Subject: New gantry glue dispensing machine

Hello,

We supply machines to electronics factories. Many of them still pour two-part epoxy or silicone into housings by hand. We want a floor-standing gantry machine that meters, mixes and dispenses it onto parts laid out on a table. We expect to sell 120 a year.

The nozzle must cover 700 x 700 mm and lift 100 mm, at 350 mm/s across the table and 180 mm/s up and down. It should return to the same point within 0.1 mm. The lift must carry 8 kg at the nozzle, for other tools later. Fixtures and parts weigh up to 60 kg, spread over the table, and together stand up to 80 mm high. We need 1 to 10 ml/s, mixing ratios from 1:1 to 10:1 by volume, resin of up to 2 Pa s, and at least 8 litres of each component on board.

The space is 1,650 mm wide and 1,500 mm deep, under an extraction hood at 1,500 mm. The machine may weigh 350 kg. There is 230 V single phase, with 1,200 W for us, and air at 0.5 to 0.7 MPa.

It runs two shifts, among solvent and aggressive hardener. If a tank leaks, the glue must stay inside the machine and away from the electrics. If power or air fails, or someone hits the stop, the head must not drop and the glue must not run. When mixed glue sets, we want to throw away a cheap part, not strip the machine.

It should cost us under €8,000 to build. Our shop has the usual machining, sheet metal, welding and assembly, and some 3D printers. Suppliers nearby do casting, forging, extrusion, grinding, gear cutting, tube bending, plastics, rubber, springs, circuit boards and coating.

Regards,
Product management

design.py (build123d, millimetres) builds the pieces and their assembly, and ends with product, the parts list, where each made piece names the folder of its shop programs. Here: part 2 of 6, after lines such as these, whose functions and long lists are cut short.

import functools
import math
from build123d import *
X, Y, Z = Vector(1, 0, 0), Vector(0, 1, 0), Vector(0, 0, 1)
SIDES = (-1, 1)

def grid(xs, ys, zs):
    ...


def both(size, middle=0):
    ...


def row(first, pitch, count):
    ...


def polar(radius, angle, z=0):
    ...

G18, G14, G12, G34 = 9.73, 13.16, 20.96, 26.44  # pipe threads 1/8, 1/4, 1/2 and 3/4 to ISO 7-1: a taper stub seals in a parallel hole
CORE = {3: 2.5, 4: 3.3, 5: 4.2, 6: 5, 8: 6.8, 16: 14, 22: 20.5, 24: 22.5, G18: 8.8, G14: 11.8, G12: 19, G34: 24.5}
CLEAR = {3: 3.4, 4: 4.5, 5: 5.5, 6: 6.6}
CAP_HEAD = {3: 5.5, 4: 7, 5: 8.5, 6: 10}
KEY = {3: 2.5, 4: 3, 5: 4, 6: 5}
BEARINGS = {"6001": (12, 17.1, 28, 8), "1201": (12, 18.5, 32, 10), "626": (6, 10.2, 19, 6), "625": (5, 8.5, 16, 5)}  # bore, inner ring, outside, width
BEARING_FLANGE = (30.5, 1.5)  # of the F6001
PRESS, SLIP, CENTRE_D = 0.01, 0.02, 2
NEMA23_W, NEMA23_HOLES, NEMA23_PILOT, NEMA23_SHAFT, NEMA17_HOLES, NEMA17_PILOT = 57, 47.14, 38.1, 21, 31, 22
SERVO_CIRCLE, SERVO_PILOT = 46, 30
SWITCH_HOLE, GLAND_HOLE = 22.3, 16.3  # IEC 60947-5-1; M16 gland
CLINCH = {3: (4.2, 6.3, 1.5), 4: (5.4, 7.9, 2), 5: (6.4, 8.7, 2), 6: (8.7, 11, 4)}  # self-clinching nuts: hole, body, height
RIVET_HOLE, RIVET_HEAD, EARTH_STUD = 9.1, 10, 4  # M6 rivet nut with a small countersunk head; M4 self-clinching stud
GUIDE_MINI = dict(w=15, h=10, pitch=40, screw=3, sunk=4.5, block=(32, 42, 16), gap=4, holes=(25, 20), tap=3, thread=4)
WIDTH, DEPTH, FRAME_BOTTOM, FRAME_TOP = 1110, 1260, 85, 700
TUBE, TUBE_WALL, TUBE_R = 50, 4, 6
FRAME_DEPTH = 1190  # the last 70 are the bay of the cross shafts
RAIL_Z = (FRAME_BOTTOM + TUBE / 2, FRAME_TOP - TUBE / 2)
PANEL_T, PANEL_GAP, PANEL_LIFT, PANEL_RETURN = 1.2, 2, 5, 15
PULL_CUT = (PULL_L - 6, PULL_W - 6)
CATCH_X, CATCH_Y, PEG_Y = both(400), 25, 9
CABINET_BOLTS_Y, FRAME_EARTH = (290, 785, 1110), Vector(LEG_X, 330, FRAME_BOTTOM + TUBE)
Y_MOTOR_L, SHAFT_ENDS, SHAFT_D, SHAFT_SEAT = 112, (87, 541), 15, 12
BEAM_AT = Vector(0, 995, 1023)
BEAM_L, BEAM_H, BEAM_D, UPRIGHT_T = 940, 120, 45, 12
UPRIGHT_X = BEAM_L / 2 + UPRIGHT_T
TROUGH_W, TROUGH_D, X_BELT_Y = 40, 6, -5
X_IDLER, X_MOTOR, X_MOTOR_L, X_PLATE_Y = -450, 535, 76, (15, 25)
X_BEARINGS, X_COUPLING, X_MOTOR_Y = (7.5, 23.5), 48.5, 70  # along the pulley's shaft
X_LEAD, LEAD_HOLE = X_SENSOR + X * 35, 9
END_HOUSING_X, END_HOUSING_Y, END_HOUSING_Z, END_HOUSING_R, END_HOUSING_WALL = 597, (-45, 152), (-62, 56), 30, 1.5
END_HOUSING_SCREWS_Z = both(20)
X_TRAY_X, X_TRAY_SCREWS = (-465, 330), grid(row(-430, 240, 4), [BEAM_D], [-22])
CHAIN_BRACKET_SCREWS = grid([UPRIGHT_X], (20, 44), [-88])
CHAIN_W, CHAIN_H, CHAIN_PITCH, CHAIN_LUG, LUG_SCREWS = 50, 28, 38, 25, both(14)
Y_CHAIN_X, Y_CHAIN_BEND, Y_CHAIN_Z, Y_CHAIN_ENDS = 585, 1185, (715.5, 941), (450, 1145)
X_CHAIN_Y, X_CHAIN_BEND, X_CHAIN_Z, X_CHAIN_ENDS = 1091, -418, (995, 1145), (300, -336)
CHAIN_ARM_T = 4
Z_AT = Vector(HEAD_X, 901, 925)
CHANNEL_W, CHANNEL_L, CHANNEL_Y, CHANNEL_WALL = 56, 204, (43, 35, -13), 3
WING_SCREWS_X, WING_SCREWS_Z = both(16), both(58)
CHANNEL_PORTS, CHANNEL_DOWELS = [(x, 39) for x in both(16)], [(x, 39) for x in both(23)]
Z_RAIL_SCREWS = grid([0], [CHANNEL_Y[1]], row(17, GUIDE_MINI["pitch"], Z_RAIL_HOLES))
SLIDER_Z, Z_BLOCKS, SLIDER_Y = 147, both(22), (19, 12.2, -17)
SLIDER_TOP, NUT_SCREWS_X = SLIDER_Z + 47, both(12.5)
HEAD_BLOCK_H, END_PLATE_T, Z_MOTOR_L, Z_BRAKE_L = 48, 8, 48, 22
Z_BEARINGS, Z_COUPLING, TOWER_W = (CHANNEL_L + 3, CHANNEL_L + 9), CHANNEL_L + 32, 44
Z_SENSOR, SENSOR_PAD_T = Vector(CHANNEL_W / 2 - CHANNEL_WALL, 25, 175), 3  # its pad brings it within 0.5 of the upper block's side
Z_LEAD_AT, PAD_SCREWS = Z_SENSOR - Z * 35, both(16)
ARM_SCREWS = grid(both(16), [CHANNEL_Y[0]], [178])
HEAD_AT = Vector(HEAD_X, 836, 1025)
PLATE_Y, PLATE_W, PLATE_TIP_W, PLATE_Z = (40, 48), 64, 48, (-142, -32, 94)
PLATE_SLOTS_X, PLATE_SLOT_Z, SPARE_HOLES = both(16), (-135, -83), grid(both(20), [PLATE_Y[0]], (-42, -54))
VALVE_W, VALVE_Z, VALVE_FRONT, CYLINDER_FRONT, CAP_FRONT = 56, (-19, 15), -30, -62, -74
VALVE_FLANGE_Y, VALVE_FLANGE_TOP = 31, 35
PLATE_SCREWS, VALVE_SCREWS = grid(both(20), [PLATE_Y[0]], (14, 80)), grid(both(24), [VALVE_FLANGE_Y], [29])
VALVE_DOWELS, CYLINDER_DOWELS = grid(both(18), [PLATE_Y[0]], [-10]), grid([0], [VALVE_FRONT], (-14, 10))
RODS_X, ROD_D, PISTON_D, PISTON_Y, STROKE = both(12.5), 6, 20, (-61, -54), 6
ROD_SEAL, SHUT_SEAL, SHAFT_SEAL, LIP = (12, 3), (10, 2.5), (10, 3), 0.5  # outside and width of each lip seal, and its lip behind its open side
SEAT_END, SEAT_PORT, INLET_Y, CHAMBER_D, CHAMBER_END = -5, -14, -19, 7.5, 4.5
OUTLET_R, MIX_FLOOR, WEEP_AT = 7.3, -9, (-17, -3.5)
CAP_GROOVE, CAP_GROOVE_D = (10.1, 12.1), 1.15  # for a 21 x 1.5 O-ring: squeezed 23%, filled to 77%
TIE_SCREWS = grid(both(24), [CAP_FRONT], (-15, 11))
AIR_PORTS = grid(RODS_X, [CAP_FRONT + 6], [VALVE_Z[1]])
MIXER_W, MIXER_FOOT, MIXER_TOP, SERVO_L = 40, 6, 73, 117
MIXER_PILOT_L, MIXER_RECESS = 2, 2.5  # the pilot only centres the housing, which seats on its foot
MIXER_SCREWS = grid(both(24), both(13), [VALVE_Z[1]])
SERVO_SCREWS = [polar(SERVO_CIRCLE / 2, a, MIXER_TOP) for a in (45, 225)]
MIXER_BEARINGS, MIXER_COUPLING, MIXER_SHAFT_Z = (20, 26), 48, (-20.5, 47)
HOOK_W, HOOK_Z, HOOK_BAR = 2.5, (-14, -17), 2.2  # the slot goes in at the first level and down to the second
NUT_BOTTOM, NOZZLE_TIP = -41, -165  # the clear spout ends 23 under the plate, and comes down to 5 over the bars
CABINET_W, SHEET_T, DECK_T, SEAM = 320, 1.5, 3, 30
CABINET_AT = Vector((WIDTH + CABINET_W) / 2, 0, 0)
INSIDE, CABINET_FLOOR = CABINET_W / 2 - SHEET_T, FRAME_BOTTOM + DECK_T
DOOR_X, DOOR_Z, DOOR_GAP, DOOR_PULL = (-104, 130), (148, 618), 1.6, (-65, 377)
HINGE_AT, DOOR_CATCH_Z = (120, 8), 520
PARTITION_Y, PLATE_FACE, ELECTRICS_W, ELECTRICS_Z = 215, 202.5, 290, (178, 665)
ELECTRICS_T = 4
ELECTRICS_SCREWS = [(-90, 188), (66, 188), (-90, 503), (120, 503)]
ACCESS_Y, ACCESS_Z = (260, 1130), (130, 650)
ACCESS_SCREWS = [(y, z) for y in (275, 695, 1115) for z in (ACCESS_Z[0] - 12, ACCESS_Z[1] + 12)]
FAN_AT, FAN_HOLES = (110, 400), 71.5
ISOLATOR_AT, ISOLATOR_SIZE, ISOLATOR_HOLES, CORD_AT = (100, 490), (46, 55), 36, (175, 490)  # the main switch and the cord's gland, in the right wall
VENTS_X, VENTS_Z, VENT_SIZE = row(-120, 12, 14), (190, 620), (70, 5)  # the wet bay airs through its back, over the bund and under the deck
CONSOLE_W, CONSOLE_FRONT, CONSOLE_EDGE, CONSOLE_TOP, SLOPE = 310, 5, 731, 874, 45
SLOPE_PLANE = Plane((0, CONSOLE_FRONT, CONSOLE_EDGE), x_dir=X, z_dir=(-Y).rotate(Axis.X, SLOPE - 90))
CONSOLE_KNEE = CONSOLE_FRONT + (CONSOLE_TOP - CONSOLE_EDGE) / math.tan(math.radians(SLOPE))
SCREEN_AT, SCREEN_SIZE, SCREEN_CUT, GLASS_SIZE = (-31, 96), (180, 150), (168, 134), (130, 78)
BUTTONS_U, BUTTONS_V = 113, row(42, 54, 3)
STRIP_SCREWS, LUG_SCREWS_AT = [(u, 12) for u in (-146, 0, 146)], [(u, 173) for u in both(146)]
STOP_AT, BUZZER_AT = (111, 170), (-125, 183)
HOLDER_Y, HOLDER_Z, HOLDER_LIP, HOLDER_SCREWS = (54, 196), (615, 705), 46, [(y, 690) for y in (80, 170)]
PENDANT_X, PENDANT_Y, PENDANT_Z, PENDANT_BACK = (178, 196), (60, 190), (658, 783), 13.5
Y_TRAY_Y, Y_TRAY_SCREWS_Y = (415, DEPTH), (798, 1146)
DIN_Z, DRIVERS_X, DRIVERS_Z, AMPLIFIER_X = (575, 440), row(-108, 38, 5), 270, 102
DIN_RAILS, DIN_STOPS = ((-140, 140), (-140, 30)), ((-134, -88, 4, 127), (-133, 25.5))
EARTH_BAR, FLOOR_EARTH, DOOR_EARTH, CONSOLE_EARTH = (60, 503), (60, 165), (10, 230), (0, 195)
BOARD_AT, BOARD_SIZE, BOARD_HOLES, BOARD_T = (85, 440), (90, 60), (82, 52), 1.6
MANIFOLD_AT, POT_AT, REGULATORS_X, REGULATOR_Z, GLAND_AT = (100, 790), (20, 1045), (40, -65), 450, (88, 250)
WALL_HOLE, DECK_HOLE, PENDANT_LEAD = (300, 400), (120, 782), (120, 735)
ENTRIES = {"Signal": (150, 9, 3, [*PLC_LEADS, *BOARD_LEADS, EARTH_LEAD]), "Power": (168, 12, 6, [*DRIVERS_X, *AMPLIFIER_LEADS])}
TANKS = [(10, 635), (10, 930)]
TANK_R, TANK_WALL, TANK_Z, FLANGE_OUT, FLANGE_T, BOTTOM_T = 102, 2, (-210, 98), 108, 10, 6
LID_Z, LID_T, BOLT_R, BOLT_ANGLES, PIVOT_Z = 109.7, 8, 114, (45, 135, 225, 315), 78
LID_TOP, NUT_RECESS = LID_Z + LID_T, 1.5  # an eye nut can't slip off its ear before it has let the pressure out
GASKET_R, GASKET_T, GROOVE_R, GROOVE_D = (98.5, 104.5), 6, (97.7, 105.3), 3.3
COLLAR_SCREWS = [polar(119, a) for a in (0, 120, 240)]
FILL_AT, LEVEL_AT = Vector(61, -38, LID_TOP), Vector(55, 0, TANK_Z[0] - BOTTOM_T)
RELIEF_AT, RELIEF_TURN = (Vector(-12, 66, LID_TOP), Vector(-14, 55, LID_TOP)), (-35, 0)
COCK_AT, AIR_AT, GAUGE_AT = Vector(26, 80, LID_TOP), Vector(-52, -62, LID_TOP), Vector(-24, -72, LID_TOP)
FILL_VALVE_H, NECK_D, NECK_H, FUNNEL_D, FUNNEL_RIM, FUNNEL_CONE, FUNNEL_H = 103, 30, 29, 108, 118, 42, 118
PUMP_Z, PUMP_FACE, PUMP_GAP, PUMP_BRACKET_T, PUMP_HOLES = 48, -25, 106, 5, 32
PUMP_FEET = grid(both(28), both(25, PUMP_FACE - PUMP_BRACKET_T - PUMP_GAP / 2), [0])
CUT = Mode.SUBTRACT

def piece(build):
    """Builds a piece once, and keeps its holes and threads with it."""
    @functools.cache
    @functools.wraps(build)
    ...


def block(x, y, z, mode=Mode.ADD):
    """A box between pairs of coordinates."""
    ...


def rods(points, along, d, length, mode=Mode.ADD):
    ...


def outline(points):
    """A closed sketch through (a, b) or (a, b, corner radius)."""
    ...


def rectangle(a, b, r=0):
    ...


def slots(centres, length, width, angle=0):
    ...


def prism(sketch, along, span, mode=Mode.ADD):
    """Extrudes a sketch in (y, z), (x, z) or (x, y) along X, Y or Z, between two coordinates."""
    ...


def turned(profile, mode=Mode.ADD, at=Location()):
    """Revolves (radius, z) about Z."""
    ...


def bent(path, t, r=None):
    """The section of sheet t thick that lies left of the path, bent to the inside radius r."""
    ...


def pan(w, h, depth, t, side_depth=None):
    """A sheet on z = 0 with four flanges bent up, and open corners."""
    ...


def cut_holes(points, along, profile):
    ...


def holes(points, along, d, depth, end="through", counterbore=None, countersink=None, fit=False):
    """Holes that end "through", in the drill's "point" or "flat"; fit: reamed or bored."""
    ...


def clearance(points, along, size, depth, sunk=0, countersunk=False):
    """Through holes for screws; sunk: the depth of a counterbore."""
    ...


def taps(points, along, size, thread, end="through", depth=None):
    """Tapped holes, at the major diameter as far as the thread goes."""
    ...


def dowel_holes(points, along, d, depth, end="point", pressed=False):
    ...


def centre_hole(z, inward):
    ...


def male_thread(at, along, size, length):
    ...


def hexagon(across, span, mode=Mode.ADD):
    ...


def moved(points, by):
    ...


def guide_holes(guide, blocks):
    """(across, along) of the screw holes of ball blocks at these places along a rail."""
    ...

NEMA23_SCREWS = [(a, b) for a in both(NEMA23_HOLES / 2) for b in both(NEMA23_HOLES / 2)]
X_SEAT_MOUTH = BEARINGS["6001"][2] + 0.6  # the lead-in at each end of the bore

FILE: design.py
@piece
def make_x_bearing_housing():  # origin on the pulley's axis, in the plane of the rails' seats
    """Two flanged bearings in one bore take the belt's pull, so that the motor has only to turn the shaft."""
    _, _, outside, width = BEARINGS["6001"]
    front, rear = X_BEARINGS[0] + BEARING_FLANGE[1], X_BEARINGS[1] + width - BEARING_FLANGE[1]
    foot, half = X_PLATE_Y[1], NEMA23_W / 2
    with BuildPart() as part:
        prism(rectangle(both(half), both(half), 4), Z, (foot, X_MOTOR_Y))
        rods([(0, 0, front)], Z, NEMA23_PILOT, foot - front)
        holes([(0, 0, X_MOTOR_Y)], -Z, NEMA23_PILOT + 0.1, X_MOTOR_Y - rear, "flat", countersink=NEMA23_PILOT + 1)
        holes([(0, 0, rear)], -Z, outside - PRESS, rear - front, countersink=X_SEAT_MOUTH, fit=True)
        cut_holes([(0, 0, front)], Z, [(0, 0), (X_SEAT_MOUTH / 2, 0), (0, X_SEAT_MOUTH / 2)])
        clearance([(a, b, X_MOTOR_Y) for a, b in NEMA23_SCREWS], -Z, 4, X_MOTOR_Y - foot)
        holes(grid([0], [half], both(9, X_COUPLING)), -Y, 6, 10)  # for the coupling's key
    return part.part


X_SHAFT_Z, X_COLLAR = (X_BELT_Y - 18, X_COUPLING - 0.5), (X_BELT_Y + 10, X_BEARINGS[0])
X_SHAFT_PROFILE = [(0, X_SHAFT_Z[0]), (5.5, X_SHAFT_Z[0]), (6, X_SHAFT_Z[0] + 0.5), (6, X_COLLAR[0]), (8, X_COLLAR[0]), (8, X_COLLAR[1]), (6, X_COLLAR[1]), (6, X_SHAFT_Z[1] - 0.5), (5.5, X_SHAFT_Z[1]), (0, X_SHAFT_Z[1])]
X_SHAFT_FLATS = ((X_SHAFT_Z[0], X_SHAFT_Z[0] + 8), (X_SHAFT_Z[1] - 13, X_SHAFT_Z[1]))


@piece
def make_x_pulley_shaft():  # its collar and the coupling's nose hold it between the bearings
    with BuildPart() as part:
        turned(X_SHAFT_PROFILE)
        for span in X_SHAFT_FLATS:
            block(both(SHAFT_SEAT), (SHAFT_SEAT / 2 - 0.5, SHAFT_SEAT), span, CUT)
    return part.part


@piece
def make_end_housing():
    (low, high), wall = END_HOUSING_Z, END_HOUSING_WALL
    with BuildPart() as part:
        prism(bent([(UPRIGHT_X, low), (END_HOUSING_X, low), (END_HOUSING_X, 0)], wall), Y, END_HOUSING_Y)
        prism(bent([(END_HOUSING_X, 0), (END_HOUSING_X, high), (UPRIGHT_X, high)], wall, END_HOUSING_R - wall), Y, END_HOUSING_Y)
        clearance(grid([END_HOUSING_X], [sum(X_PLATE_Y) / 2], END_HOUSING_SCREWS_Z), -X, 4, wall)
    return part.part


@piece
def make_housing_end():
    (low, high), wall = END_HOUSING_Z, END_HOUSING_WALL
    right = END_HOUSING_X - wall
    with BuildPart() as part:
        prism(outline([(UPRIGHT_X, low + wall), (right, low + wall, wall), (right, high - wall, END_HOUSING_R - wall), (UPRIGHT_X, high - wall)]), Y, (0, wall))
    return part.part


X_CHAIN_FOOT = Vector(X_CHAIN_ENDS[0] + CHAIN_LUG / 2, X_CHAIN_Y, X_CHAIN_Z[0] - CHAIN_H / 2)
X_CHAIN_HAND = Vector(X_CHAIN_ENDS[1] + CHAIN_LUG / 2, X_CHAIN_Y, X_CHAIN_Z[1] - CHAIN_H / 2)
Y_CHAIN_FOOT = Vector(Y_CHAIN_X, Y_CHAIN_ENDS[0] - CHAIN_LUG / 2, Y_CHAIN_Z[0] - CHAIN_H / 2)
Y_CHAIN_HAND = Vector(Y_CHAIN_X, Y_CHAIN_ENDS[1] - CHAIN_LUG / 2, Y_CHAIN_Z[1] + CHAIN_H / 2)


@piece
def make_x_tray():
    foot = X_CHAIN_FOOT - BEAM_AT
    edge, floor = foot.Y + CHAIN_W / 2 + 5, foot.Z - 2
    with BuildPart() as part:
        prism(bent([(BEAM_D, -12), (BEAM_D, floor), (edge, floor), (edge, floor + 18)], 2), X, X_TRAY_X)
        clearance(X_TRAY_SCREWS, Y, 4, 2)
        holes([foot + Y * a for a in LUG_SCREWS], -Z, CLINCH[4][0], 2)
    return part.part


@piece
def make_chain_bracket():
    hand, t = Y_CHAIN_HAND - BEAM_AT, CHAIN_ARM_T
    reach, top = hand.X + CHAIN_W / 2, hand.Z + t
    with BuildPart() as part:
        prism(bent([(UPRIGHT_X + 30, top), (UPRIGHT_X, top), (UPRIGHT_X, -98)], t), Y, (10, 54))
        prism(outline([(UPRIGHT_X + 15, 10), (UPRIGHT_X + 45, 10), (reach, hand.Y - 25), (reach, hand.Y + 12, 3), (reach - CHAIN_W, hand.Y + 12, 3), (UPRIGHT_X + 15, 54)]), Z, (hand.Z, top))
        clearance(CHAIN_BRACKET_SCREWS, X, 5, t)
        taps([hand + X * a for a in LUG_SCREWS], Z, 4, t)
    return part.part


# ======== Z unit
WING_SCREWS = grid(WING_SCREWS_X, [CHANNEL_Y[1]], [BEAM_AT.Z - Z_AT.Z + z for z in WING_SCREWS_Z])


@piece
def make_chain_arm():
    hand, t = X_CHAIN_HAND - Z_AT, CHAIN_ARM_T
    with BuildPart() as part:
        prism(bent([(hand.Y + CHAIN_W / 2, hand.Z), (CHANNEL_Y[0], hand.Z), (CHANNEL_Y[0], ARM_SCREWS[0].Z - 9)], t), X, both(CHANNEL_W / 2 - 2))
        clearance(ARM_SCREWS, Y, 4, t)
        taps([hand + Y * a for a in LUG_SCREWS], -Z, 4, t)
    return part.part


def channel_section():
    (back, floor, lip), half = CHANNEL_Y, CHANNEL_W / 2
    return [(half, back, 1), (-half, back, 1), (-half, lip), (CHANNEL_WALL - half, lip), (CHANNEL_WALL - half, floor, 1), (half - CHANNEL_WALL, floor, 1), (half - CHANNEL_WALL, lip), (half, lip)]


@piece
def make_z_channel():
    floor, sensor = CHANNEL_Y[0] - CHANNEL_Y[1], Z_SENSOR + X * CHANNEL_WALL
    with BuildPart() as part:
        prism(outline(channel_section()), Z, (0, CHANNEL_L))
        taps(Z_RAIL_SCREWS, Y, 3, floor)
        clearance(WING_SCREWS, Y, 5, floor, countersunk=True)
        taps(ARM_SCREWS, -Y, 4, floor)
        for z, inward in ((0, Z), (CHANNEL_L, -Z)):  # both ends are milled square
            taps([(x, y, z) for x, y in CHANNEL_PORTS], inward, 4, 10, "point")
            dowel_holes([(x, y, z) for x, y in CHANNEL_DOWELS], inward, 3, 7, pressed=True)
        clearance([sensor + Z * z for z in PAD_SCREWS], -X, 3, CHANNEL_WALL, countersunk=True)  # for the sensor's pad
        clearance([sensor], -X, 3, CHANNEL_WALL)  # for the tip of the sensor's screw
        holes([Z_LEAD_AT + X * CHANNEL_WALL], -X, LEAD_HOLE, CHANNEL_WALL)  # for the sensor's lead
    return part.part


@piece
def make_sensor_pad():
    with BuildPart() as part:
        prism(rectangle(both(5), both(21), 1), Z, (0, SENSOR_PAD_T))
        taps(grid([0], (0, *PAD_SCREWS), [0]), Z, 3, SENSOR_PAD_T)
    return part.part


def keeper_places(width, bearings):
    """Two set screws, held by thread locker, reach in just over the upper bearing's outer ring, so that it is located both ways."""
    return [(Vector(side * width / 2, 0, bearings[1] + BEARINGS["626"][3] + 1.6), -side * X) for side in SIDES]


Z_MOTOR_Z = CHANNEL_L + HEAD_BLOCK_H
NEMA17_SCREWS = grid(both(NEMA17_HOLES / 2), both(NEMA17_HOLES / 2), [Z_MOTOR_Z])


@piece
def make_z_head_block():
    """It holds the fixed bearings, and carries the motor over the coupling."""
    _, _, outside, width = BEARINGS["626"]
    seat = Z_BEARINGS[1] + width
    with BuildPart() as part:
        block(both(CHANNEL_W / 2), (-21, CHANNEL_Y[0]), (CHANNEL_L, CHANNEL_L + 12))
        prism(rectangle(both(TOWER_W / 2), both(21), 3), Z, (CHANNEL_L + 12, Z_MOTOR_Z))
        holes([(0, 0, Z_MOTOR_Z)], -Z, NEMA17_PILOT + 0.1, Z_MOTOR_Z - seat, "flat", countersink=NEMA17_PILOT + 1)
        holes([(0, 0, seat)], -Z, outside - PRESS, 2 * width, "flat", countersink=outside + 0.8, fit=True)
        holes([(0, 0, Z_BEARINGS[0])], -Z, 15, Z_BEARINGS[0] - CHANNEL_L)
        taps(NEMA17_SCREWS, -Z, 3, 11, "point")
        clearance([(x, y, CHANNEL_L + 12) for x, y in CHANNEL_PORTS], -Z, 4, 12)
        dowel_holes([(x, y, CHANNEL_L) for x, y in CHANNEL_DOWELS], Z, 3, 8)
        holes(grid([0], [21], both(6, Z_COUPLING)), -Y, 6, 12)  # for the coupling's key
        for at, inward in keeper_places(TOWER_W, Z_BEARINGS):
            taps([at], inward, 3, (TOWER_W - NEMA17_PILOT) / 2 + 0.1)
    return part.part


@piece
def make_z_end_plate():
    """The support bearing floats in it, 1 off the floor of its seat."""
    _, _, outside, width = BEARINGS["625"]
    seat = width + 1
    with BuildPart() as part:
        prism(rectangle(both(CHANNEL_W / 2), CHANNEL_Y[::-2], 2), Z, (-END_PLATE_T, 0))
        holes([(0, 0, 0)], -Z, outside + SLIP, seat, "flat", countersink=outside + 0.8, fit=True)
        holes([(0, 0, -seat)], -Z, 12, END_PLATE_T - seat)
        clearance([(x, y, 0) for x, y in CHANNEL_PORTS], -Z, 4, END_PLATE_T)
        dowel_holes([(x, y, 0) for x, y in CHANNEL_DOWELS], -Z, 3, END_PLATE_T, "through")
    return part.part


SLIDER_SCREWS = [Vector(a, SLIDER_Y[1], SLIDER_Z + b) for a, b in guide_holes(GUIDE_MINI, Z_BLOCKS)]


@piece
def make_z_slider():
    back, floor, front = SLIDER_Y
    low = SLIDER_Z - 43
    with BuildPart() as part:
        block(both(24), (front, back), (low, SLIDER_TOP))
        prism(rectangle(both(16.5), (low - 10, SLIDER_TOP - 9), 5.5), Y, (front, floor), CUT)
        clearance(SLIDER_SCREWS, Y, 3, back - floor)
        holes([(0, 0, SLIDER_TOP)], -Z, 18.1, 9, countersink=19)
        taps(grid(NUT_SCREWS_X, [0], [SLIDER_TOP]), -Z, 3, 11)
        taps([p + HEAD_AT - Z_AT + Y * (PLATE_Y[1] - PLATE_Y[0]) for p in PLATE_SCREWS], Y, 4, 10, "point")
    return part.part


# ======== Mixing head
@piece
def make_head_plate():
    low, knee, top = PLATE_Z
    t = PLATE_Y[1] - PLATE_Y[0]
    edge = [(PLATE_TIP_W / 2, low, 2), (PLATE_W / 2, knee), (PLATE_W / 2, top, 2)]
    with BuildPart() as part:
        prism(outline(edge + [(-p[0], *p[1:]) for p in edge[::-1]]), Y, PLATE_Y)
        prism(slots([(x, sum(PLATE_SLOT_Z) / 2) for x in PLATE_SLOTS_X], PLATE_SLOT_Z[1] - PLATE_SLOT_Z[0], CLEAR[5], 90), Y, PLATE_Y, CUT)
        clearance(PLATE_SCREWS, Y, 4, t, countersunk=True)
        taps([(p.X, PLATE_Y[0], p.Z) for p in VALVE_SCREWS] + SPARE_HOLES, Y, 4, t)
        dowel_holes(VALVE_DOWELS, Y, 4, t, "through", pressed=True)
    return part.part


SHUT_HEEL, SHAFT_HEEL = SEAT_END + SHUT_SEAL[1], MIX_FLOOR + SHAFT_SEAL[1]
PASSAGE_PLUGS = grid(both(VALVE_W / 2), [0], [0])


@piece
def make_valve_body():
    """Resin, hardener and solvent each have their own way down to the mixing tube. Two screws from the front hold it, mixer and all."""
    (low, top), half, (weep_y, weep_z) = VALVE_Z, VALVE_W / 2, WEEP_AT
    with BuildPart() as part:
        prism(rectangle(both(half), VALVE_Z, 2), Y, (VALVE_FRONT, PLATE_Y[0]))
        prism(rectangle(both(half), (low, VALVE_FLANGE_TOP), 2), Y, (VALVE_FLANGE_Y, PLATE_Y[0]))
        for d, start, end in ((ROD_SEAL[0], VALVE_FRONT, SEAT_END), (SHUT_SEAL[0], SEAT_END, SHUT_HEEL)):
            holes(grid(RODS_X, [start], [0]), Y, d, end - start, "flat", countersink=d + 0.6, fit=True)
        holes(grid(RODS_X, [SHUT_HEEL], [0]), Y, CHAMBER_D, CHAMBER_END - SHUT_HEEL, "flat")
        taps([(0, 0, low)], Z, 24, 7, "flat", MIX_FLOOR - low)
        # Each outlet and its cross hole hold 70 mm3 of unmixed glue: more than a rod can suck back.
        holes(grid(both(OUTLET_R), [0], [MIX_FLOOR]), Z, 3, -MIX_FLOOR, "point")
        for side, plug in zip(SIDES, PASSAGE_PLUGS):
            taps([plug], -side * X, 4, 8, "point", half - OUTLET_R)
            taps([(side * half, INLET_Y, 0)], -side * X, G18, 6, "flat", 8)
            holes([(side * (half - 8), INLET_Y, 0)], -side * X, 5, 4, "point")
        taps([(half, OUTLET_R, 0)], -X, 5, 6, "point")
        holes([(half - 8, OUTLET_R, 0)], -X, 2.5, half - 8, "point")
        holes([(0, OUTLET_R, MIX_FLOOR)], Z, 2.5, -MIX_FLOOR, "point")
        # The shaft's seal lies in the chamber's roof, against a shoulder; what passes it drains out of the wide bore above.
        holes([(0, 0, MIX_FLOOR)], Z, SHAFT_SEAL[0], SHAFT_SEAL[1], "flat", countersink=SHAFT_SEAL[0] + 0.4, fit=True)
        holes([(0, 0, SHAFT_HEEL)], Z, 6.4, 1)
        holes([(0, 0, top)], -Z, 16, MIXER_RECESS, "flat", countersink=16.6, fit=True)
        holes([(0, 0, top - MIXER_RECESS)], -Z, 8, top - MIXER_RECESS - 1 - SHAFT_HEEL, "flat")
        holes([(0, VALVE_FRONT, weep_z)], Y, 2.5, -VALVE_FRONT - 3, "point")
        holes([(0, weep_y, low)], Z, 3, weep_z - low, "point")
        taps(MIXER_SCREWS, -Z, 3, 7.5, "point")
        taps([(p.X, VALVE_FRONT, p.Z) for p in TIE_SCREWS], Y, 3, 7, "point")
        dowel_holes(CYLINDER_DOWELS, Y, 3, 6, pressed=True)
        dowel_holes(VALVE_DOWELS, -Y, 4, 7)
        clearance(VALVE_SCREWS, Y, 4, PLATE_Y[0] - VALVE_FLANGE_Y)
    return part.part


CYLINDER_FLOOR = VALVE_FRONT - 4


@piece
def make_cylinder_block():
    with BuildPart() as part:
        prism(rectangle(both(VALVE_W / 2), VALVE_Z, 2), Y, (CYLINDER_FRONT, VALVE_FRONT))
        holes(grid(RODS_X, [CYLINDER_FRONT], [0]), Y, PISTON_D, CYLINDER_FLOOR - CYLINDER_FRONT, "flat", countersink=PISTON_D + 0.6, fit=True)
        holes(grid(RODS_X, [CYLINDER_FLOOR], [0]), Y, ROD_D + 0.4, VALVE_FRONT - CYLINDER_FLOOR)
        clearance([(p.X, CYLINDER_FRONT, p.Z) for p in TIE_SCREWS], Y, 3, VALVE_FRONT - CYLINDER_FRONT)
        dowel_holes(CYLINDER_DOWELS, -Y, 3, 7)
        holes(grid(RODS_X, [CYLINDER_FLOOR - 3], [VALVE_Z[0]]), Z, 2, 10)  # vents behind the pistons
    return part.part


@piece
def make_cylinder_cap():
    t = CYLINDER_FRONT - CAP_FRONT
    with BuildPart() as part:
        prism(rectangle(both(VALVE_W / 2), VALVE_Z, 2), Y, (CAP_FRONT, CYLINDER_FRONT))
        with BuildSketch(mode=Mode.PRIVATE) as grooves:
            with Locations(*((x, 0) for x in RODS_X)):
                Circle(CAP_GROOVE[1])
                Circle(CAP_GROOVE[0], mode=CUT)
        prism(grooves.sketch, Y, (CYLINDER_FRONT - CAP_GROOVE_D, CYLINDER_FRONT), CUT)
        clearance(TIE_SCREWS, Y, 3, t, sunk=3.5)
        taps(grid(RODS_X, [CAP_FRONT], [0]), Y, 5, t)
        taps(AIR_PORTS, -Z, 5, 6, "point", 8.5)
        holes(grid(RODS_X, [CYLINDER_FRONT], [7]), -Y, 2.5, 6, "point")
    return part.part


# The rod's waist joins inlet and outlet. On its way back a cone leads its end into the shut-off seal, and it goes on 1 past the lip:
# that sucks back 28 mm3, or 57 with the screw right out.
SUCK_BACK, LEAD_IN, WAIST_D, ROD_END = 1, 20, 3.5, -2
WAIST, CONE = (VALVE_FRONT + ROD_SEAL[1] + 1, SEAT_END + LIP - SUCK_BACK), (ROD_D - WAIST_D) / 2 / math.tan(math.radians(LEAD_IN))
WAIST_PROFILE = [(ROD_D / 2, WAIST[0]), (WAIST_D / 2, WAIST[0] + CONE), (WAIST_D / 2, WAIST[1] - CONE), (ROD_D / 2, WAIST[1])]
RING_GROOVE, ROD_STOP = both(1.25, sum(PISTON_Y) / 2), CYLINDER_FLOOR - STROKE
ROD_PROFILE = [(0, PISTON_Y[0]), (9.95, PISTON_Y[0]), (9.95, RING_GROOVE[0]), (8.3, RING_GROOVE[0]), (8.3, RING_GROOVE[1]), (9.95, RING_GROOVE[1]), (9.95, PISTON_Y[1] - 0.4), (9.55, PISTON_Y[1]),
               (6, PISTON_Y[1]), (6, ROD_STOP), (ROD_D / 2, ROD_STOP), *WAIST_PROFILE, (ROD_D / 2, ROD_END - 1), (ROD_D / 2 - 0.4, ROD_END), (0, ROD_END)]


@piece
def make_valve_rod():
    with BuildPart() as part:
        turned(ROD_PROFILE)
        centre_hole(ROD_END, -1)
    return part.part


SEAL_ROOM = 0.2  # before each seal's open side: its lips stay free, and the pressure gets between them
SEAT_Y, SEAT_R, SEAT_BORE = (VALVE_FRONT + ROD_SEAL[1] + SEAL_ROOM, SEAT_END - SEAL_ROOM), ROD_SEAL[0] / 2 - 0.05, ROD_D + 0.1
SEAT_GROOVE = (4.6, (INLET_Y - 4, SEAT_PORT + 3))


@piece
def make_valve_seat():
    """A lantern between the rod's two seals. It guides the rod and lets the glue in; it slides in, and a hook in its cross hole draws it out."""
    (front, back), (root, (a, b)) = SEAT_Y, SEAT_GROOVE
    with BuildPart() as part:
        turned([(SEAT_BORE / 2, front), (SEAT_R, front), (SEAT_R, a), (root, a), (root, b), (SEAT_R, b), (SEAT_R, back), (SEAT_BORE / 2, back)])
        holes([(-root, 0, SEAT_PORT)], X, 4, 2 * root)
    return part.part


# 3.4 N/mm: 40 N shut and 60 N open. At 0.5 MPa the piston gives 157 N, against the spring, some 20 N of seal friction and 57 N of glue at 2 MPa.
SPRING = dict(wire=1.6, outer=18, active_coils=4.5, free_length=32, fitted_length=CYLINDER_FLOOR - PISTON_Y[1])


@piece
def make_valve_spring():
    with BuildPart() as part:
        rods([(0, 0, 0)], Z, SPRING["outer"], SPRING["fitted_length"])
        rods([(0, 0, 0)], Z, SPRING["outer"] - 2 * SPRING["wire"], SPRING["fitted_length"], CUT)
    return part.part


@piece
def make_mixer_housing():
    _, _, outside, width = BEARINGS["626"]
    foot, seat = VALVE_Z[1], MIXER_BEARINGS[1] + width
    with BuildPart() as part:
        prism(rectangle(both(VALVE_W / 2), both(MIXER_W / 2), 3), Z, (foot, foot + MIXER_FOOT))
        prism(rectangle(both(MIXER_W / 2), both(MIXER_W / 2), 3), Z, (foot + MIXER_FOOT, MIXER_TOP))
        rods([(0, 0, foot)], -Z, 15.95, MIXER_PILOT_L)
        holes([(0, 0, MIXER_TOP)], -Z, SERVO_PILOT + 0.1, MIXER_TOP - seat, "flat", countersink=SERVO_PILOT + 1)
        holes([(0, 0, seat)], -Z, outside - PRESS, 2 * width, "flat", countersink=outside + 0.8, fit=True)
        holes([(0, 0, MIXER_BEARINGS[0])], -Z, 11, MIXER_BEARINGS[0] - foot + MIXER_PILOT_L)
        clearance(moved(MIXER_SCREWS, Z * MIXER_FOOT), -Z, 3, MIXER_FOOT)
        taps(SERVO_SCREWS, -Z, 4, 9, "point")
        holes(grid([0], [MIXER_W / 2], both(6, MIXER_COUPLING)), -Y, 6, 7)  # for the coupling's key
        for at, inward in keeper_places(MIXER_W, MIXER_BEARINGS):
            taps([at], inward, 3, (MIXER_W - SERVO_PILOT) / 2 + 0.1)
    return part.part


MIXER_SHAFT_PROFILE = [(0, MIXER_SHAFT_Z[0]), (2.5, MIXER_SHAFT_Z[0]), (3, MIXER_SHAFT_Z[0] + 0.5), (3, MIXER_BEARINGS[0] - 3), (4.5, MIXER_BEARINGS[0] - 3), (4.5, MIXER_BEARINGS[0]),
                       (3, MIXER_BEARINGS[0]), (3, MIXER_SHAFT_Z[1] - 0.5), (2.5, MIXER_SHAFT_Z[1]), (0, MIXER_SHAFT_Z[1])]
MIXER_FLAT = (MIXER_SHAFT_Z[1] - 9, MIXER_SHAFT_Z[1])


@piece
def make_mixer_shaft():
    """Its lower end is a hook, which carries and turns the throw-away rotor."""
    mouth, cradle = HOOK_Z
    with BuildPart() as part:
        turned(MIXER_SHAFT_PROFILE)
        for side, z in zip(SIDES, MIXER_SHAFT_Z):
            centre_hole(z, -side)
        block(both(5), (2.5, 5), MIXER_FLAT, CUT)
        prism(slots([(2.5, mouth)], 5 + HOOK_W, HOOK_W), Y, both(5), CUT)
        prism(slots([(0, (mouth + cradle) / 2)], mouth - cradle + HOOK_W, HOOK_W, 90), Y, both(5), CUT)
    return part.part


NUT_TOP, NUT_THREAD = MIX_FLOOR - 2, (-18, -13)
NUT_PROFILE = [(5.7, NUT_BOTTOM), (7.5, NUT_BOTTOM), (13.5, NUT_BOTTOM + 10), (13.5, -21), (11, -21), (11, NUT_THREAD[0]), (12, NUT_THREAD[0]), (12, NUT_THREAD[1] - 1), (11, NUT_THREAD[1]),
               (11, NUT_TOP), (9.65, NUT_TOP), (9.65, -30), (5.7, -30)]


@piece
def make_tube_nut():
    """Its round grip is knurled."""
    with BuildPart() as part:
        turned(NUT_PROFILE)
        male_thread((0, 0, NUT_THREAD[1]), -Z, 24, NUT_THREAD[1] - NUT_THREAD[0])
    return part.part


# ======== Cabinet
WALL_Z = (FRAME_BOTTOM, FRAME_TOP)
FAN_SCREWS = [(y, z) for y in both(FAN_HOLES / 2, FAN_AT[0]) for z in both(FAN_HOLES / 2, FAN_AT[1])]
ISOLATOR_SCREWS = [(y, z) for y in both(ISOLATOR_HOLES / 2, ISOLATOR_AT[0]) for z in both(ISOLATOR_HOLES / 2, ISOLATOR_AT[1])]
REGULATOR_SCREWS = grid([x for middle in REGULATORS_X for x in both(15, middle)], [FRAME_DEPTH], [REGULATOR_Z + 14])

@piece
def make_front_shell():
    """Front and right wall in one."""
    half, wall = CABINET_W / 2, (INSIDE, CABINET_W / 2)
    with BuildPart() as part:
        prism(bent([(-half, SEAM), (-half, 0), (half, 0), (half, FRAME_DEPTH - SEAM)], SHEET_T), Z, WALL_Z)
        block(DOOR_X, (0, SHEET_T), DOOR_Z, CUT)
        prism(rectangle(ACCESS_Y, ACCESS_Z, 10), X, wall, CUT)
        prism(slots([(FAN_AT[0], FAN_AT[1] + z) for z in row(-27, 9, 7)], 58, 5), X, wall, CUT)
        holes([(half, y, z) for y, z in FAN_SCREWS + ISOLATOR_SCREWS], -X, CLEAR[4], SHEET_T)
        holes([(half, *ISOLATOR_AT)], -X, 10, SHEET_T)
        holes([(half, *CORD_AT)], -X, GLAND_HOLE, SHEET_T)
        holes([(half, y, z) for y, z in ACCESS_SCREWS + HOLDER_SCREWS], -X, CLINCH[4][0], SHEET_T)
    return part.part


@piece
def make_rear_shell():
    """Back and left wall in one."""
    half = CABINET_W / 2
    with BuildPart() as part:
        prism(bent([(half, FRAME_DEPTH - SEAM), (half, FRAME_DEPTH), (-half, FRAME_DEPTH), (-half, SEAM)], SHEET_T), Z, WALL_Z)
        clearance(grid([-half], CABINET_BOLTS_Y, RAIL_Z), X, 6, SHEET_T)
        holes([(-half, *WALL_HOLE)], X, 25, SHEET_T)
        holes([(GLAND_AT[0], FRAME_DEPTH, GLAND_AT[1]), *grid(REGULATORS_X, [FRAME_DEPTH], [REGULATOR_Z])], -Y, GLAND_HOLE, SHEET_T)
        clearance(REGULATOR_SCREWS, -Y, 4, SHEET_T)
        prism(slots([(x, z) for x in VENTS_X for z in VENTS_Z], *VENT_SIZE, 90), Y, (FRAME_DEPTH - SHEET_T, FRAME_DEPTH), CUT)
    return part.part


def cabinet_plan():
    return rectangle(both(INSIDE), (SHEET_T, FRAME_DEPTH - SHEET_T), 3)


MANIFOLD_SCREWS = grid([MANIFOLD_AT[0]], both(44, MANIFOLD_AT[1]), [CABINET_FLOOR])
POT_SCREWS = grid([POT_AT[0]], both(72, POT_AT[1]), [CABINET_FLOOR])
PUMP_FOOT_SCREWS = [p + Vector(*tank, CABINET_FLOOR) for tank in TANKS for p in PUMP_FEET]
TANK_SCREWS = [p + Vector(*tank, FRAME_TOP) for tank in TANKS for p in COLLAR_SCREWS]


@piece
def make_cabinet_floor():
    span = (FRAME_BOTTOM, CABINET_FLOOR)
    with BuildPart() as part:
        prism(cabinet_plan(), Z, span)
        prism(slots([(x, 80) for x in row(-120, 12, 14)], 80, 5, 90), Z, span, CUT)  # the fan's air leaves here
        holes(PUMP_FOOT_SCREWS, -Z, CLINCH[6][0], DECK_T)
        holes(MANIFOLD_SCREWS + POT_SCREWS, -Z, CLINCH[5][0], DECK_T)
        holes([(*FLOOR_EARTH, CABINET_FLOOR)], -Z, EARTH_STUD, DECK_T)
    return part.part


TRAY_X = Y_CHAIN_X - CABINET_AT.X
TRAY_SCREWS = grid([TRAY_X], Y_TRAY_SCREWS_Y, [FRAME_TOP])  # between two of the chain's bars
Y_LUG_SCREWS = grid([TRAY_X + a for a in LUG_SCREWS], [Y_CHAIN_FOOT.Y], [FRAME_TOP])
RISER_Y = 370
RISER_AT, RISER_SIZE = (TRAY_X, RISER_Y + 10), (48, 52, 4)  # width, length and corner radius


def opening(size, grow=0):
    return rectangle(both(size[0] / 2 + grow), both(size[1] / 2 + grow), size[2] + grow)


@piece
def make_deck():
    span = (FRAME_TOP - DECK_T, FRAME_TOP)
    with BuildPart() as part:
        prism(cabinet_plan(), Z, span)
        prism(rectangle(both(ELECTRICS_W / 2 + 3), (15, PARTITION_Y - 8), 5), Z, span, CUT)
        prism(Pos(*RISER_AT) * opening(RISER_SIZE), Z, span, CUT)
        holes([(*tank, FRAME_TOP) for tank in TANKS], -Z, 2 * TANK_R + 6, DECK_T)
        holes([(*DECK_HOLE, FRAME_TOP)], -Z, 25, DECK_T)
        holes(TANK_SCREWS, -Z, CLINCH[6][0], DECK_T)
        holes(TRAY_SCREWS + Y_LUG_SCREWS, -Z, CLINCH[4][0], DECK_T)
    return part.part


@piece
def make_partition():
    """It is welded tight all round. Behind it the cabinet is a bund of 12.9 l up to the access opening, with sealant on the screws in it."""
    with BuildPart() as part:
        block(both(INSIDE), (PARTITION_Y, PARTITION_Y + SHEET_T), (CABINET_FLOOR, FRAME_TOP - DECK_T))
        for level, hole, _, places in ENTRIES.values():
            holes(grid(places, [PARTITION_Y], [level]), Y, hole, SHEET_T)
        holes([(x, PARTITION_Y, z) for x, z in ELECTRICS_SCREWS], Y, 7.1, SHEET_T)
    return part.part


DOOR_W, DOOR_H = DOOR_X[1] - DOOR_X[0] - 2 * DOOR_GAP, DOOR_Z[1] - DOOR_Z[0] - 2 * DOOR_GAP
DOOR_MID = Vector(sum(DOOR_X) / 2, 0, sum(DOOR_Z) / 2)
DOOR_STUD = Vector(DOOR_W / 2, DOOR_MID.Z - DOOR_EARTH[1], DOOR_EARTH[0])


@piece
def make_door():
    with BuildPart() as part:
        pan(DOOR_W, DOOR_H, PANEL_RETURN + 3, PANEL_T)
        block(both(PULL_CUT[1] / 2, DOOR_PULL[0] - DOOR_MID.X), both(PULL_CUT[0] / 2, DOOR_MID.Z - DOOR_PULL[1]), (0, PANEL_T), CUT)
        for side in SIDES:
            holes([(HINGE_AT[0] - DOOR_MID.X, side * DOOR_H / 2, HINGE_AT[1])], -side * Y, 6.5, PANEL_T)
        holes([DOOR_STUD], -X, EARTH_STUD, PANEL_T)
    return part.part


@piece
def make_door_block():  # welded behind the front, for a hinge pin or the catch
    with BuildPart() as part:
        block(both(8), (SHEET_T, 33), (0, 12))
        taps([(0, HINGE_AT[1], 0)], Z, 5, 12)
        taps([(0, CATCH_Y, 0)], Z, 4, 12)
    return part.part


@piece
def make_access_panel():
    with BuildPart() as part:
        prism(rectangle((ACCESS_Y[0] - 15, ACCESS_Y[1] + 15), (ACCESS_Z[0] - 22, ACCESS_Z[1] + 22), 5), X, (0, PANEL_T))
        clearance([(0, y, z) for y, z in ACCESS_SCREWS], X, 4, PANEL_T)
    return part.part


UNDER_EDGE = CONSOLE_EDGE - SHEET_T / math.cos(math.radians(SLOPE))


@piece
def make_console_box():
    half, top = CONSOLE_W / 2, CONSOLE_TOP - SHEET_T
    knee = CONSOLE_FRONT + (top - UNDER_EDGE) / math.tan(math.radians(SLOPE))
    with BuildPart() as part:
        prism(bent([(half, CONSOLE_FRONT), (half, PARTITION_Y), (-half, PARTITION_Y), (-half, CONSOLE_FRONT)], SHEET_T), Z, (FRAME_TOP, top))
        prism(outline([(CONSOLE_FRONT, FRAME_TOP), (PARTITION_Y, FRAME_TOP), (PARTITION_Y, top), (knee, top, 3), (CONSOLE_FRONT, UNDER_EDGE)]), X, both(half), Mode.INTERSECT)
        holes([(PENDANT_LEAD[0], PARTITION_Y, PENDANT_LEAD[1])], -Y, GLAND_HOLE, SHEET_T)  # for the pendant's lead
    return part.part


def on_slope(points, height=0):
    return [SLOPE_PLANE.from_local_coords((u, v, height)) for u, v in points]


@piece
def make_console_strip():
    tip = on_slope([(0, 21)], -SHEET_T)[0]
    with BuildPart() as part:
        prism(bent([(tip.Y, tip.Z), (CONSOLE_FRONT, UNDER_EDGE), (CONSOLE_FRONT, FRAME_TOP)], SHEET_T), X, both(CONSOLE_W / 2 - SHEET_T))
        holes(on_slope(STRIP_SCREWS, -SHEET_T), -SLOPE_PLANE.z_dir, CLINCH[3][0], SHEET_T)
    return part.part


@piece
def make_console_lug():
    with BuildPart() as part:
        block(both(CONSOLE_W / 2 - SHEET_T - LUG_SCREWS_AT[1][0]), both(10), (-3, 0))
        taps([(0, 0, 0)], -Z, 3, 3)
    return part.part


@piece
def make_console_plate():
    into = -SLOPE_PLANE.z_dir
    with BuildPart() as part:
        prism(bent([(PARTITION_Y, CONSOLE_TOP), (CONSOLE_KNEE, CONSOLE_TOP), (CONSOLE_FRONT, CONSOLE_EDGE)], SHEET_T), X, both(CONSOLE_W / 2))
        extrude(SLOPE_PLANE * rectangle(both(SCREEN_CUT[0] / 2, SCREEN_AT[0]), both(SCREEN_CUT[1] / 2, SCREEN_AT[1])), SHEET_T, dir=into, mode=CUT)
        holes(on_slope([(BUTTONS_U, v) for v in BUTTONS_V]), into, SWITCH_HOLE, SHEET_T)
        clearance(on_slope(STRIP_SCREWS + LUG_SCREWS_AT), into, 3, SHEET_T)
        holes([(*STOP_AT, CONSOLE_TOP), (*BUZZER_AT, CONSOLE_TOP)], -Z, SWITCH_HOLE, SHEET_T)
        holes([(*CONSOLE_EARTH, CONSOLE_TOP)], -Z, EARTH_STUD, SHEET_T)  # the stud's head lies flush
    return part.part


@piece
def make_pendant_holder():
    """A trough on the wall, closed by two cheeks."""
    wall, lip, (low, top), t = CABINET_W / 2, PENDANT_X[1] + 3, HOLDER_Z, SHEET_T
    floor, (front, back) = PENDANT_Z[0] - t, HOLDER_Y
    cheek = [(wall + 2 * t, top), (wall + 2 * t, low), (wall + 24, low, 4), (lip, floor, 10), (lip, top, 2)]
    with BuildPart() as part:
        prism(bent([(wall, top), (wall, floor), (lip, floor), (lip, floor + HOLDER_LIP)], t), Y, (front + 2 * t, back - 2 * t))
        prism(bent([(wall + 8, back), (wall, back), (wall, front), (wall + 8, front)], t), Z, (floor + 3 * t, top))
        for span in ((front, front + t), (back - t, back)):
            prism(outline(cheek), Y, span)
        clearance([(wall, y, z) for y, z in HOLDER_SCREWS], X, 4, t)
        holes([(lip, y, z) for y, z in HOLDER_SCREWS], -X, 10, t)  # the screws go in through the lip
    return part.part


@piece
def make_y_tray():
    half = CHAIN_W / 2 + 3
    with BuildPart() as part:
        prism(bent([(TRAY_X - half, FRAME_TOP + 14), (TRAY_X - half, FRAME_TOP), (TRAY_X + half, FRAME_TOP), (TRAY_X + half, FRAME_TOP + 40)], SHEET_T), Y, Y_TRAY_Y)
        clearance(TRAY_SCREWS + Y_LUG_SCREWS, Z, 4, SHEET_T)
    return part.part


DIN_SCREWS = [Vector(x, PLATE_FACE, z) for z, ends in zip(DIN_Z, DIN_RAILS) for x in (ends[0] + 12, ends[1] - 12)]
DRIVER_SCREWS = grid(DRIVERS_X, [PLATE_FACE], both(66, DRIVERS_Z)) + grid([AMPLIFIER_X], [PLATE_FACE], both(82, DRIVERS_Z))
BOARD_SCREWS = grid(both(BOARD_HOLES[0] / 2, BOARD_AT[0]), [PLATE_FACE], both(BOARD_HOLES[1] / 2, BOARD_AT[1]))
EARTH_SCREWS, EARTH_WAYS = grid(both(38, EARTH_BAR[0]), [PLATE_FACE], [EARTH_BAR[1]]), row(-28, 8, 8)


@piece
def make_electrical_plate():
    with BuildPart() as part:
        prism(rectangle(both(ELECTRICS_W / 2), ELECTRICS_Z, 4), Y, (PLATE_FACE, PLATE_FACE + ELECTRICS_T))
        clearance([(x, PLATE_FACE, z) for x, z in ELECTRICS_SCREWS], Y, 4, ELECTRICS_T)
        holes(BOARD_SCREWS, Y, CLINCH[3][0], ELECTRICS_T)
        taps(DIN_SCREWS + DRIVER_SCREWS + EARTH_SCREWS, Y, 4, ELECTRICS_T)
    return part.part


@piece
def make_io_board():
    with BuildPart() as part:
        block(both(BOARD_SIZE[0] / 2), both(BOARD_SIZE[1] / 2), (0, BOARD_T))
        holes(grid(both(BOARD_HOLES[0] / 2), both(BOARD_HOLES[1] / 2), [0]), Z, 3.2, BOARD_T)
    return part.part


PUMP_LEGS = (PUMP_FACE, PUMP_FACE - PUMP_GAP - 2 * PUMP_BRACKET_T)
PUMP_SCREWS = [(a, b) for a in both(PUMP_HOLES) for b in both(PUMP_HOLES)]


@piece
def make_stand_bar(length, width, height, size, places):
    """It stands on the cabinet's floor, under what must stay out of a leak."""
    with BuildPart() as part:
        block(both(length / 2), both(width / 2), (0, height))
        clearance(grid(places, [0], [0]), Z, size, height)
    return part.part


@piece
def make_pump_bracket():  # origin on its bars, under the tank
    """Its rear leg folds back over the motor as a drip cover."""
    top = PUMP_Z + 40
    roof = top + 6
    with BuildPart() as part:
        prism(bent([(PUMP_LEGS[1] - GEARMOTOR_L - 3, roof), (PUMP_LEGS[1], roof), (PUMP_LEGS[1], 0), (PUMP_LEGS[0], 0), (PUMP_LEGS[0], top)], PUMP_BRACKET_T), X, both(42))
        clearance(PUMP_FEET, Z, 6, PUMP_BRACKET_T)
        for y, inward in zip(PUMP_LEGS, (-Y, Y)):
            holes([(0, y, PUMP_Z)], inward, 40.3, PUMP_BRACKET_T)
            taps([(a, y, PUMP_Z + b) for a, b in PUMP_SCREWS], inward, 5, PUMP_BRACKET_T)
    return part.part


# ======== Tanks
@piece
def make_tank_shell():
    with BuildPart() as part:
        turned([(TANK_R - TANK_WALL, TANK_Z[0]), (TANK_R, TANK_Z[0]), (TANK_R, TANK_Z[1]), (TANK_R - TANK_WALL, TANK_Z[1])])
    return part.part


@piece
def make_tank_flange():
    """The gasket's groove is milled after welding."""
    with BuildPart() as part:
        rods([(0, 0, 0)], Z, 2 * FLANGE_OUT, FLANGE_T)
        revolve(Plane.XZ * rectangle(GROOVE_R, (FLANGE_T - GROOVE_D, FLANGE_T)), Axis.Z, mode=CUT)
        holes([(0, 0, 0)], Z, 2 * TANK_R - 16, FLANGE_T)
    return part.part


@piece
def make_lid_gasket():
    """1 kN on each bolt squeezes it by 1, or 17%."""
    with BuildPart() as part:
        rods([(0, 0, 0)], Z, 2 * GASKET_R[1], GASKET_T)
        holes([(0, 0, 0)], Z, 2 * GASKET_R[0], GASKET_T)
    return part.part


TANK_PORTS = [Vector(0, 0, LEVEL_AT.Z), LEVEL_AT]


@piece
def make_tank_bottom():  # a socket is welded under each hole, so that nothing stands up from the floor
    with BuildPart() as part:
        rods([(0, 0, TANK_Z[0])], -Z, 2 * TANK_R + 4, BOTTOM_T)
        holes(TANK_PORTS, Z, CORE[G12], BOTTOM_T)
    return part.part


def eared_disc(radius, reach, width, angles):
    with BuildSketch() as sketch:
        Circle(radius)
        for angle in angles:
            with Locations(Rot(0, 0, angle) * Pos(reach - 20, 0)):
                RectangleRounded(40, width, 4)
    return sketch.sketch


@piece
def make_tank_collar():
    with BuildPart() as part:
        prism(eared_disc(TANK_R + 8, 128, 24, (0, 120, 240)), Z, (0, 3))
        holes([(0, 0, 0)], Z, 2 * TANK_R + 0.4, 3)
        clearance(COLLAR_SCREWS, Z, 6, 3)
    return part.part


EYE_BORE, EYE_D, EYE_W, PIVOT_L = 8, 18, 9, 16  # eye bolt DIN 444 B M8, on a shoulder screw ISO 7379
LUG_X, LUG_ROOT, LUG_GAP = (TANK_R - BOLT_R, -EYE_D / 2 - 0.5, 8), TANK_Z[1] - PIVOT_Z, EYE_W + 0.4


@piece
def make_bolt_lug():  # origin on the swing bolt's pivot; its long root reaches up to the flange
    back, web, tip = LUG_X
    with BuildPart() as part:
        prism(outline([(back, -LUG_ROOT), (web + 1, -LUG_ROOT), (tip, -6), (tip, 6), (web + 1, LUG_ROOT), (back, LUG_ROOT)]), Y, both(10))
        block((web, tip), both(LUG_GAP / 2), both(LUG_ROOT), CUT)
        holes([(0, -10, 0)], Y, EYE_BORE + 0.1, 10 - LUG_GAP / 2)
        taps([(0, LUG_GAP / 2, 0)], Y, 6, 10 - LUG_GAP / 2)
    return part.part


@piece
def make_tank_lid(tank):
    with BuildPart() as part:
        prism(eared_disc(FLANGE_OUT, BOLT_R + 13, 28, BOLT_ANGLES), Z, (LID_Z, LID_TOP))
        for angle in BOLT_ANGLES:
            prism(slots([polar(BOLT_R + 10, angle)], 29, 9, angle), Z, (LID_Z, LID_TOP), CUT)
        holes([polar(BOLT_R, angle, LID_TOP) for angle in BOLT_ANGLES], -Z, 21, NUT_RECESS, "flat")
        taps([FILL_AT], -Z, G34, LID_T)
        taps([RELIEF_AT[tank], *([AIR_AT, GAUGE_AT] if tank else [COCK_AT])], -Z, G14, LID_T)
    return part.part


FUNNEL_T = 1
FUNNEL_INSIDE = [(10, FUNNEL_T), (NECK_D / 2 + 1, FUNNEL_T), (FUNNEL_D / 2 - FUNNEL_T, FUNNEL_CONE), (FUNNEL_D / 2 - FUNNEL_T, FUNNEL_H - 4), (FUNNEL_RIM / 2, FUNNEL_H)]


@piece
def make_funnel():
    with BuildPart() as part:
        revolve(Plane.XZ * bent(FUNNEL_INSIDE[::-1], FUNNEL_T, 3), Axis.Z)
    return part.part


NECK_THREAD = (-15, -3)
NECK_PROFILE = [(10, NECK_THREAD[0]), (G34 / 2 - 1.2, NECK_THREAD[0]), (G34 / 2, NECK_THREAD[0] + 1.2), (G34 / 2, NECK_THREAD[1]), (11.8, NECK_THREAD[1]), (11.8, 0), (NECK_D / 2, 0), (NECK_D / 2, NECK_H), (10, NECK_H)]


@piece
def make_funnel_neck():
    with BuildPart() as part:
        turned(NECK_PROFILE)
        male_thread((0, 0, NECK_THREAD[0]), Z, G34, NECK_THREAD[1] - NECK_THREAD[0])
    return part.part


# ======== Standard parts; a screw's shank points to -z
@piece
def make_screw(standard, size, length):
    with BuildPart() as part:
        shank = [(0, -length), (size * 0.39, -length), (size / 2, size * 0.12 - length)]
        top = {"ISO4762": size, "ISO7380": 0.55 * size}.get(standard, 0)
        if standard == "ISO4762":
            head = CAP_HEAD[size] / 2
            turned([*shank, (size / 2, 0), (head, 0), (head, 0.9 * size), (head - 0.1 * size, size), (0, size)])
        elif standard == "ISO10642":
            turned([*shank, (size / 2, -0.62 * size), (1.12 * size, 0), (0, 0)])
        elif standard == "ISO4026":
            turned([*shank, (size / 2, 0), (0, 0)])
        else:
            turned([*shank, (size / 2, 0), (0.95 * size, 0), (0.95 * size, 0.4 * top, 0.2 * size), (0.4 * size, top), (0, top)])
        hexagon(KEY[size] if standard == "ISO4762" else 0.55 * size, (top - 0.45 * size, top), CUT)
    return part.part


@piece
def make_nut(size, across, height):
    with BuildPart() as part:
        hexagon(across, (0, height))
        turned([(size / 2, 0), (across / 2, 0), (0.6 * across, 0.12 * height), (0.6 * across, 0.88 * height), (across / 2, height), (size / 2, height)], Mode.INTERSECT)
    return part.part


@piece
def make_ring(bore, outside, height):
    """A washer, a bearing's ring, a seal, a standoff or a pin."""
    with BuildPart() as part:
        turned([(bore / 2, 0), (outside / 2, 0), (outside / 2, height), (bore / 2, height)])
    return part.part


@piece
def make_flanged_ring(bore, outside, height):
    """A bearing's outer ring, with its flange on z = 0."""
    with BuildPart() as part:
        rods([(0, 0, 0)], Z, outside, height)
        rods([(0, 0, 0)], Z, *BEARING_FLANGE)
        rods([(0, 0, 0)], Z, bore, height, CUT)
    return part.part


@piece
def make_o_ring(bore, cord):
    with BuildPart() as part:
        Torus((bore + cord) / 2, cord / 2)
    return part.part


@piece
def make_clinch_nut(size):
    hole, body, height = CLINCH[size]
    with BuildPart() as part:
        turned([(size / 2, -0.9), (hole / 2, -0.9), (hole / 2, 0), (body / 2, 0), (body / 2, height), (size / 2, height)])
    return part.part


@piece
def make_rivet_nut():
    """As set, with its bulge behind the tube's wall."""
    shank, head = RIVET_HOLE / 2, RIVET_HEAD / 2
    with BuildPart() as part:
        turned([(0, 0), (head, 0), (shank, shank - head), (shank, -TUBE_WALL), (6, -TUBE_WALL), (6, -TUBE_WALL - 1.5), (shank, -TUBE_WALL - 1.5), (shank, -12), (0, -12)])
        taps([(0, 0, 0)], -Z, 6, 12)
    return part.part


@piece
def make_edge_trim(size, wall):
    with BuildPart() as part:
        prism(opening(size), Z, (0, wall))
        for span in ((-1.5, 0), (wall, wall + 1.5)):
            prism(opening(size, 3), Z, span)
        prism(opening(size, -1.5), Z, (-1.5, wall + 1.5), CUT)
    return part.part


CLIP_H = 8.5


@piece
def make_cable_clip():
    with BuildPart() as part:
        prism(rectangle(both(10), both(10), 2), Z, (0, 2))
        rods([(0, -4, CLIP_H)], Y, 14, 8)
        rods([(0, -4, CLIP_H)], Y, 11, 8, CUT)
    return part.part


@piece
def make_gland():
    with BuildPart() as part:
        hexagon(19, (0, 3.5))
        turned([(0, -8), (8, -8), (8, 0), (7.6, 0), (7.6, 5.5), (10.6, 5.5), (10.6, 19), (10.05, 20.1), (7.6, 25), (0, 25)])
        holes([(0, 0, -8)], Z, 10.4, 33)
    return part.part
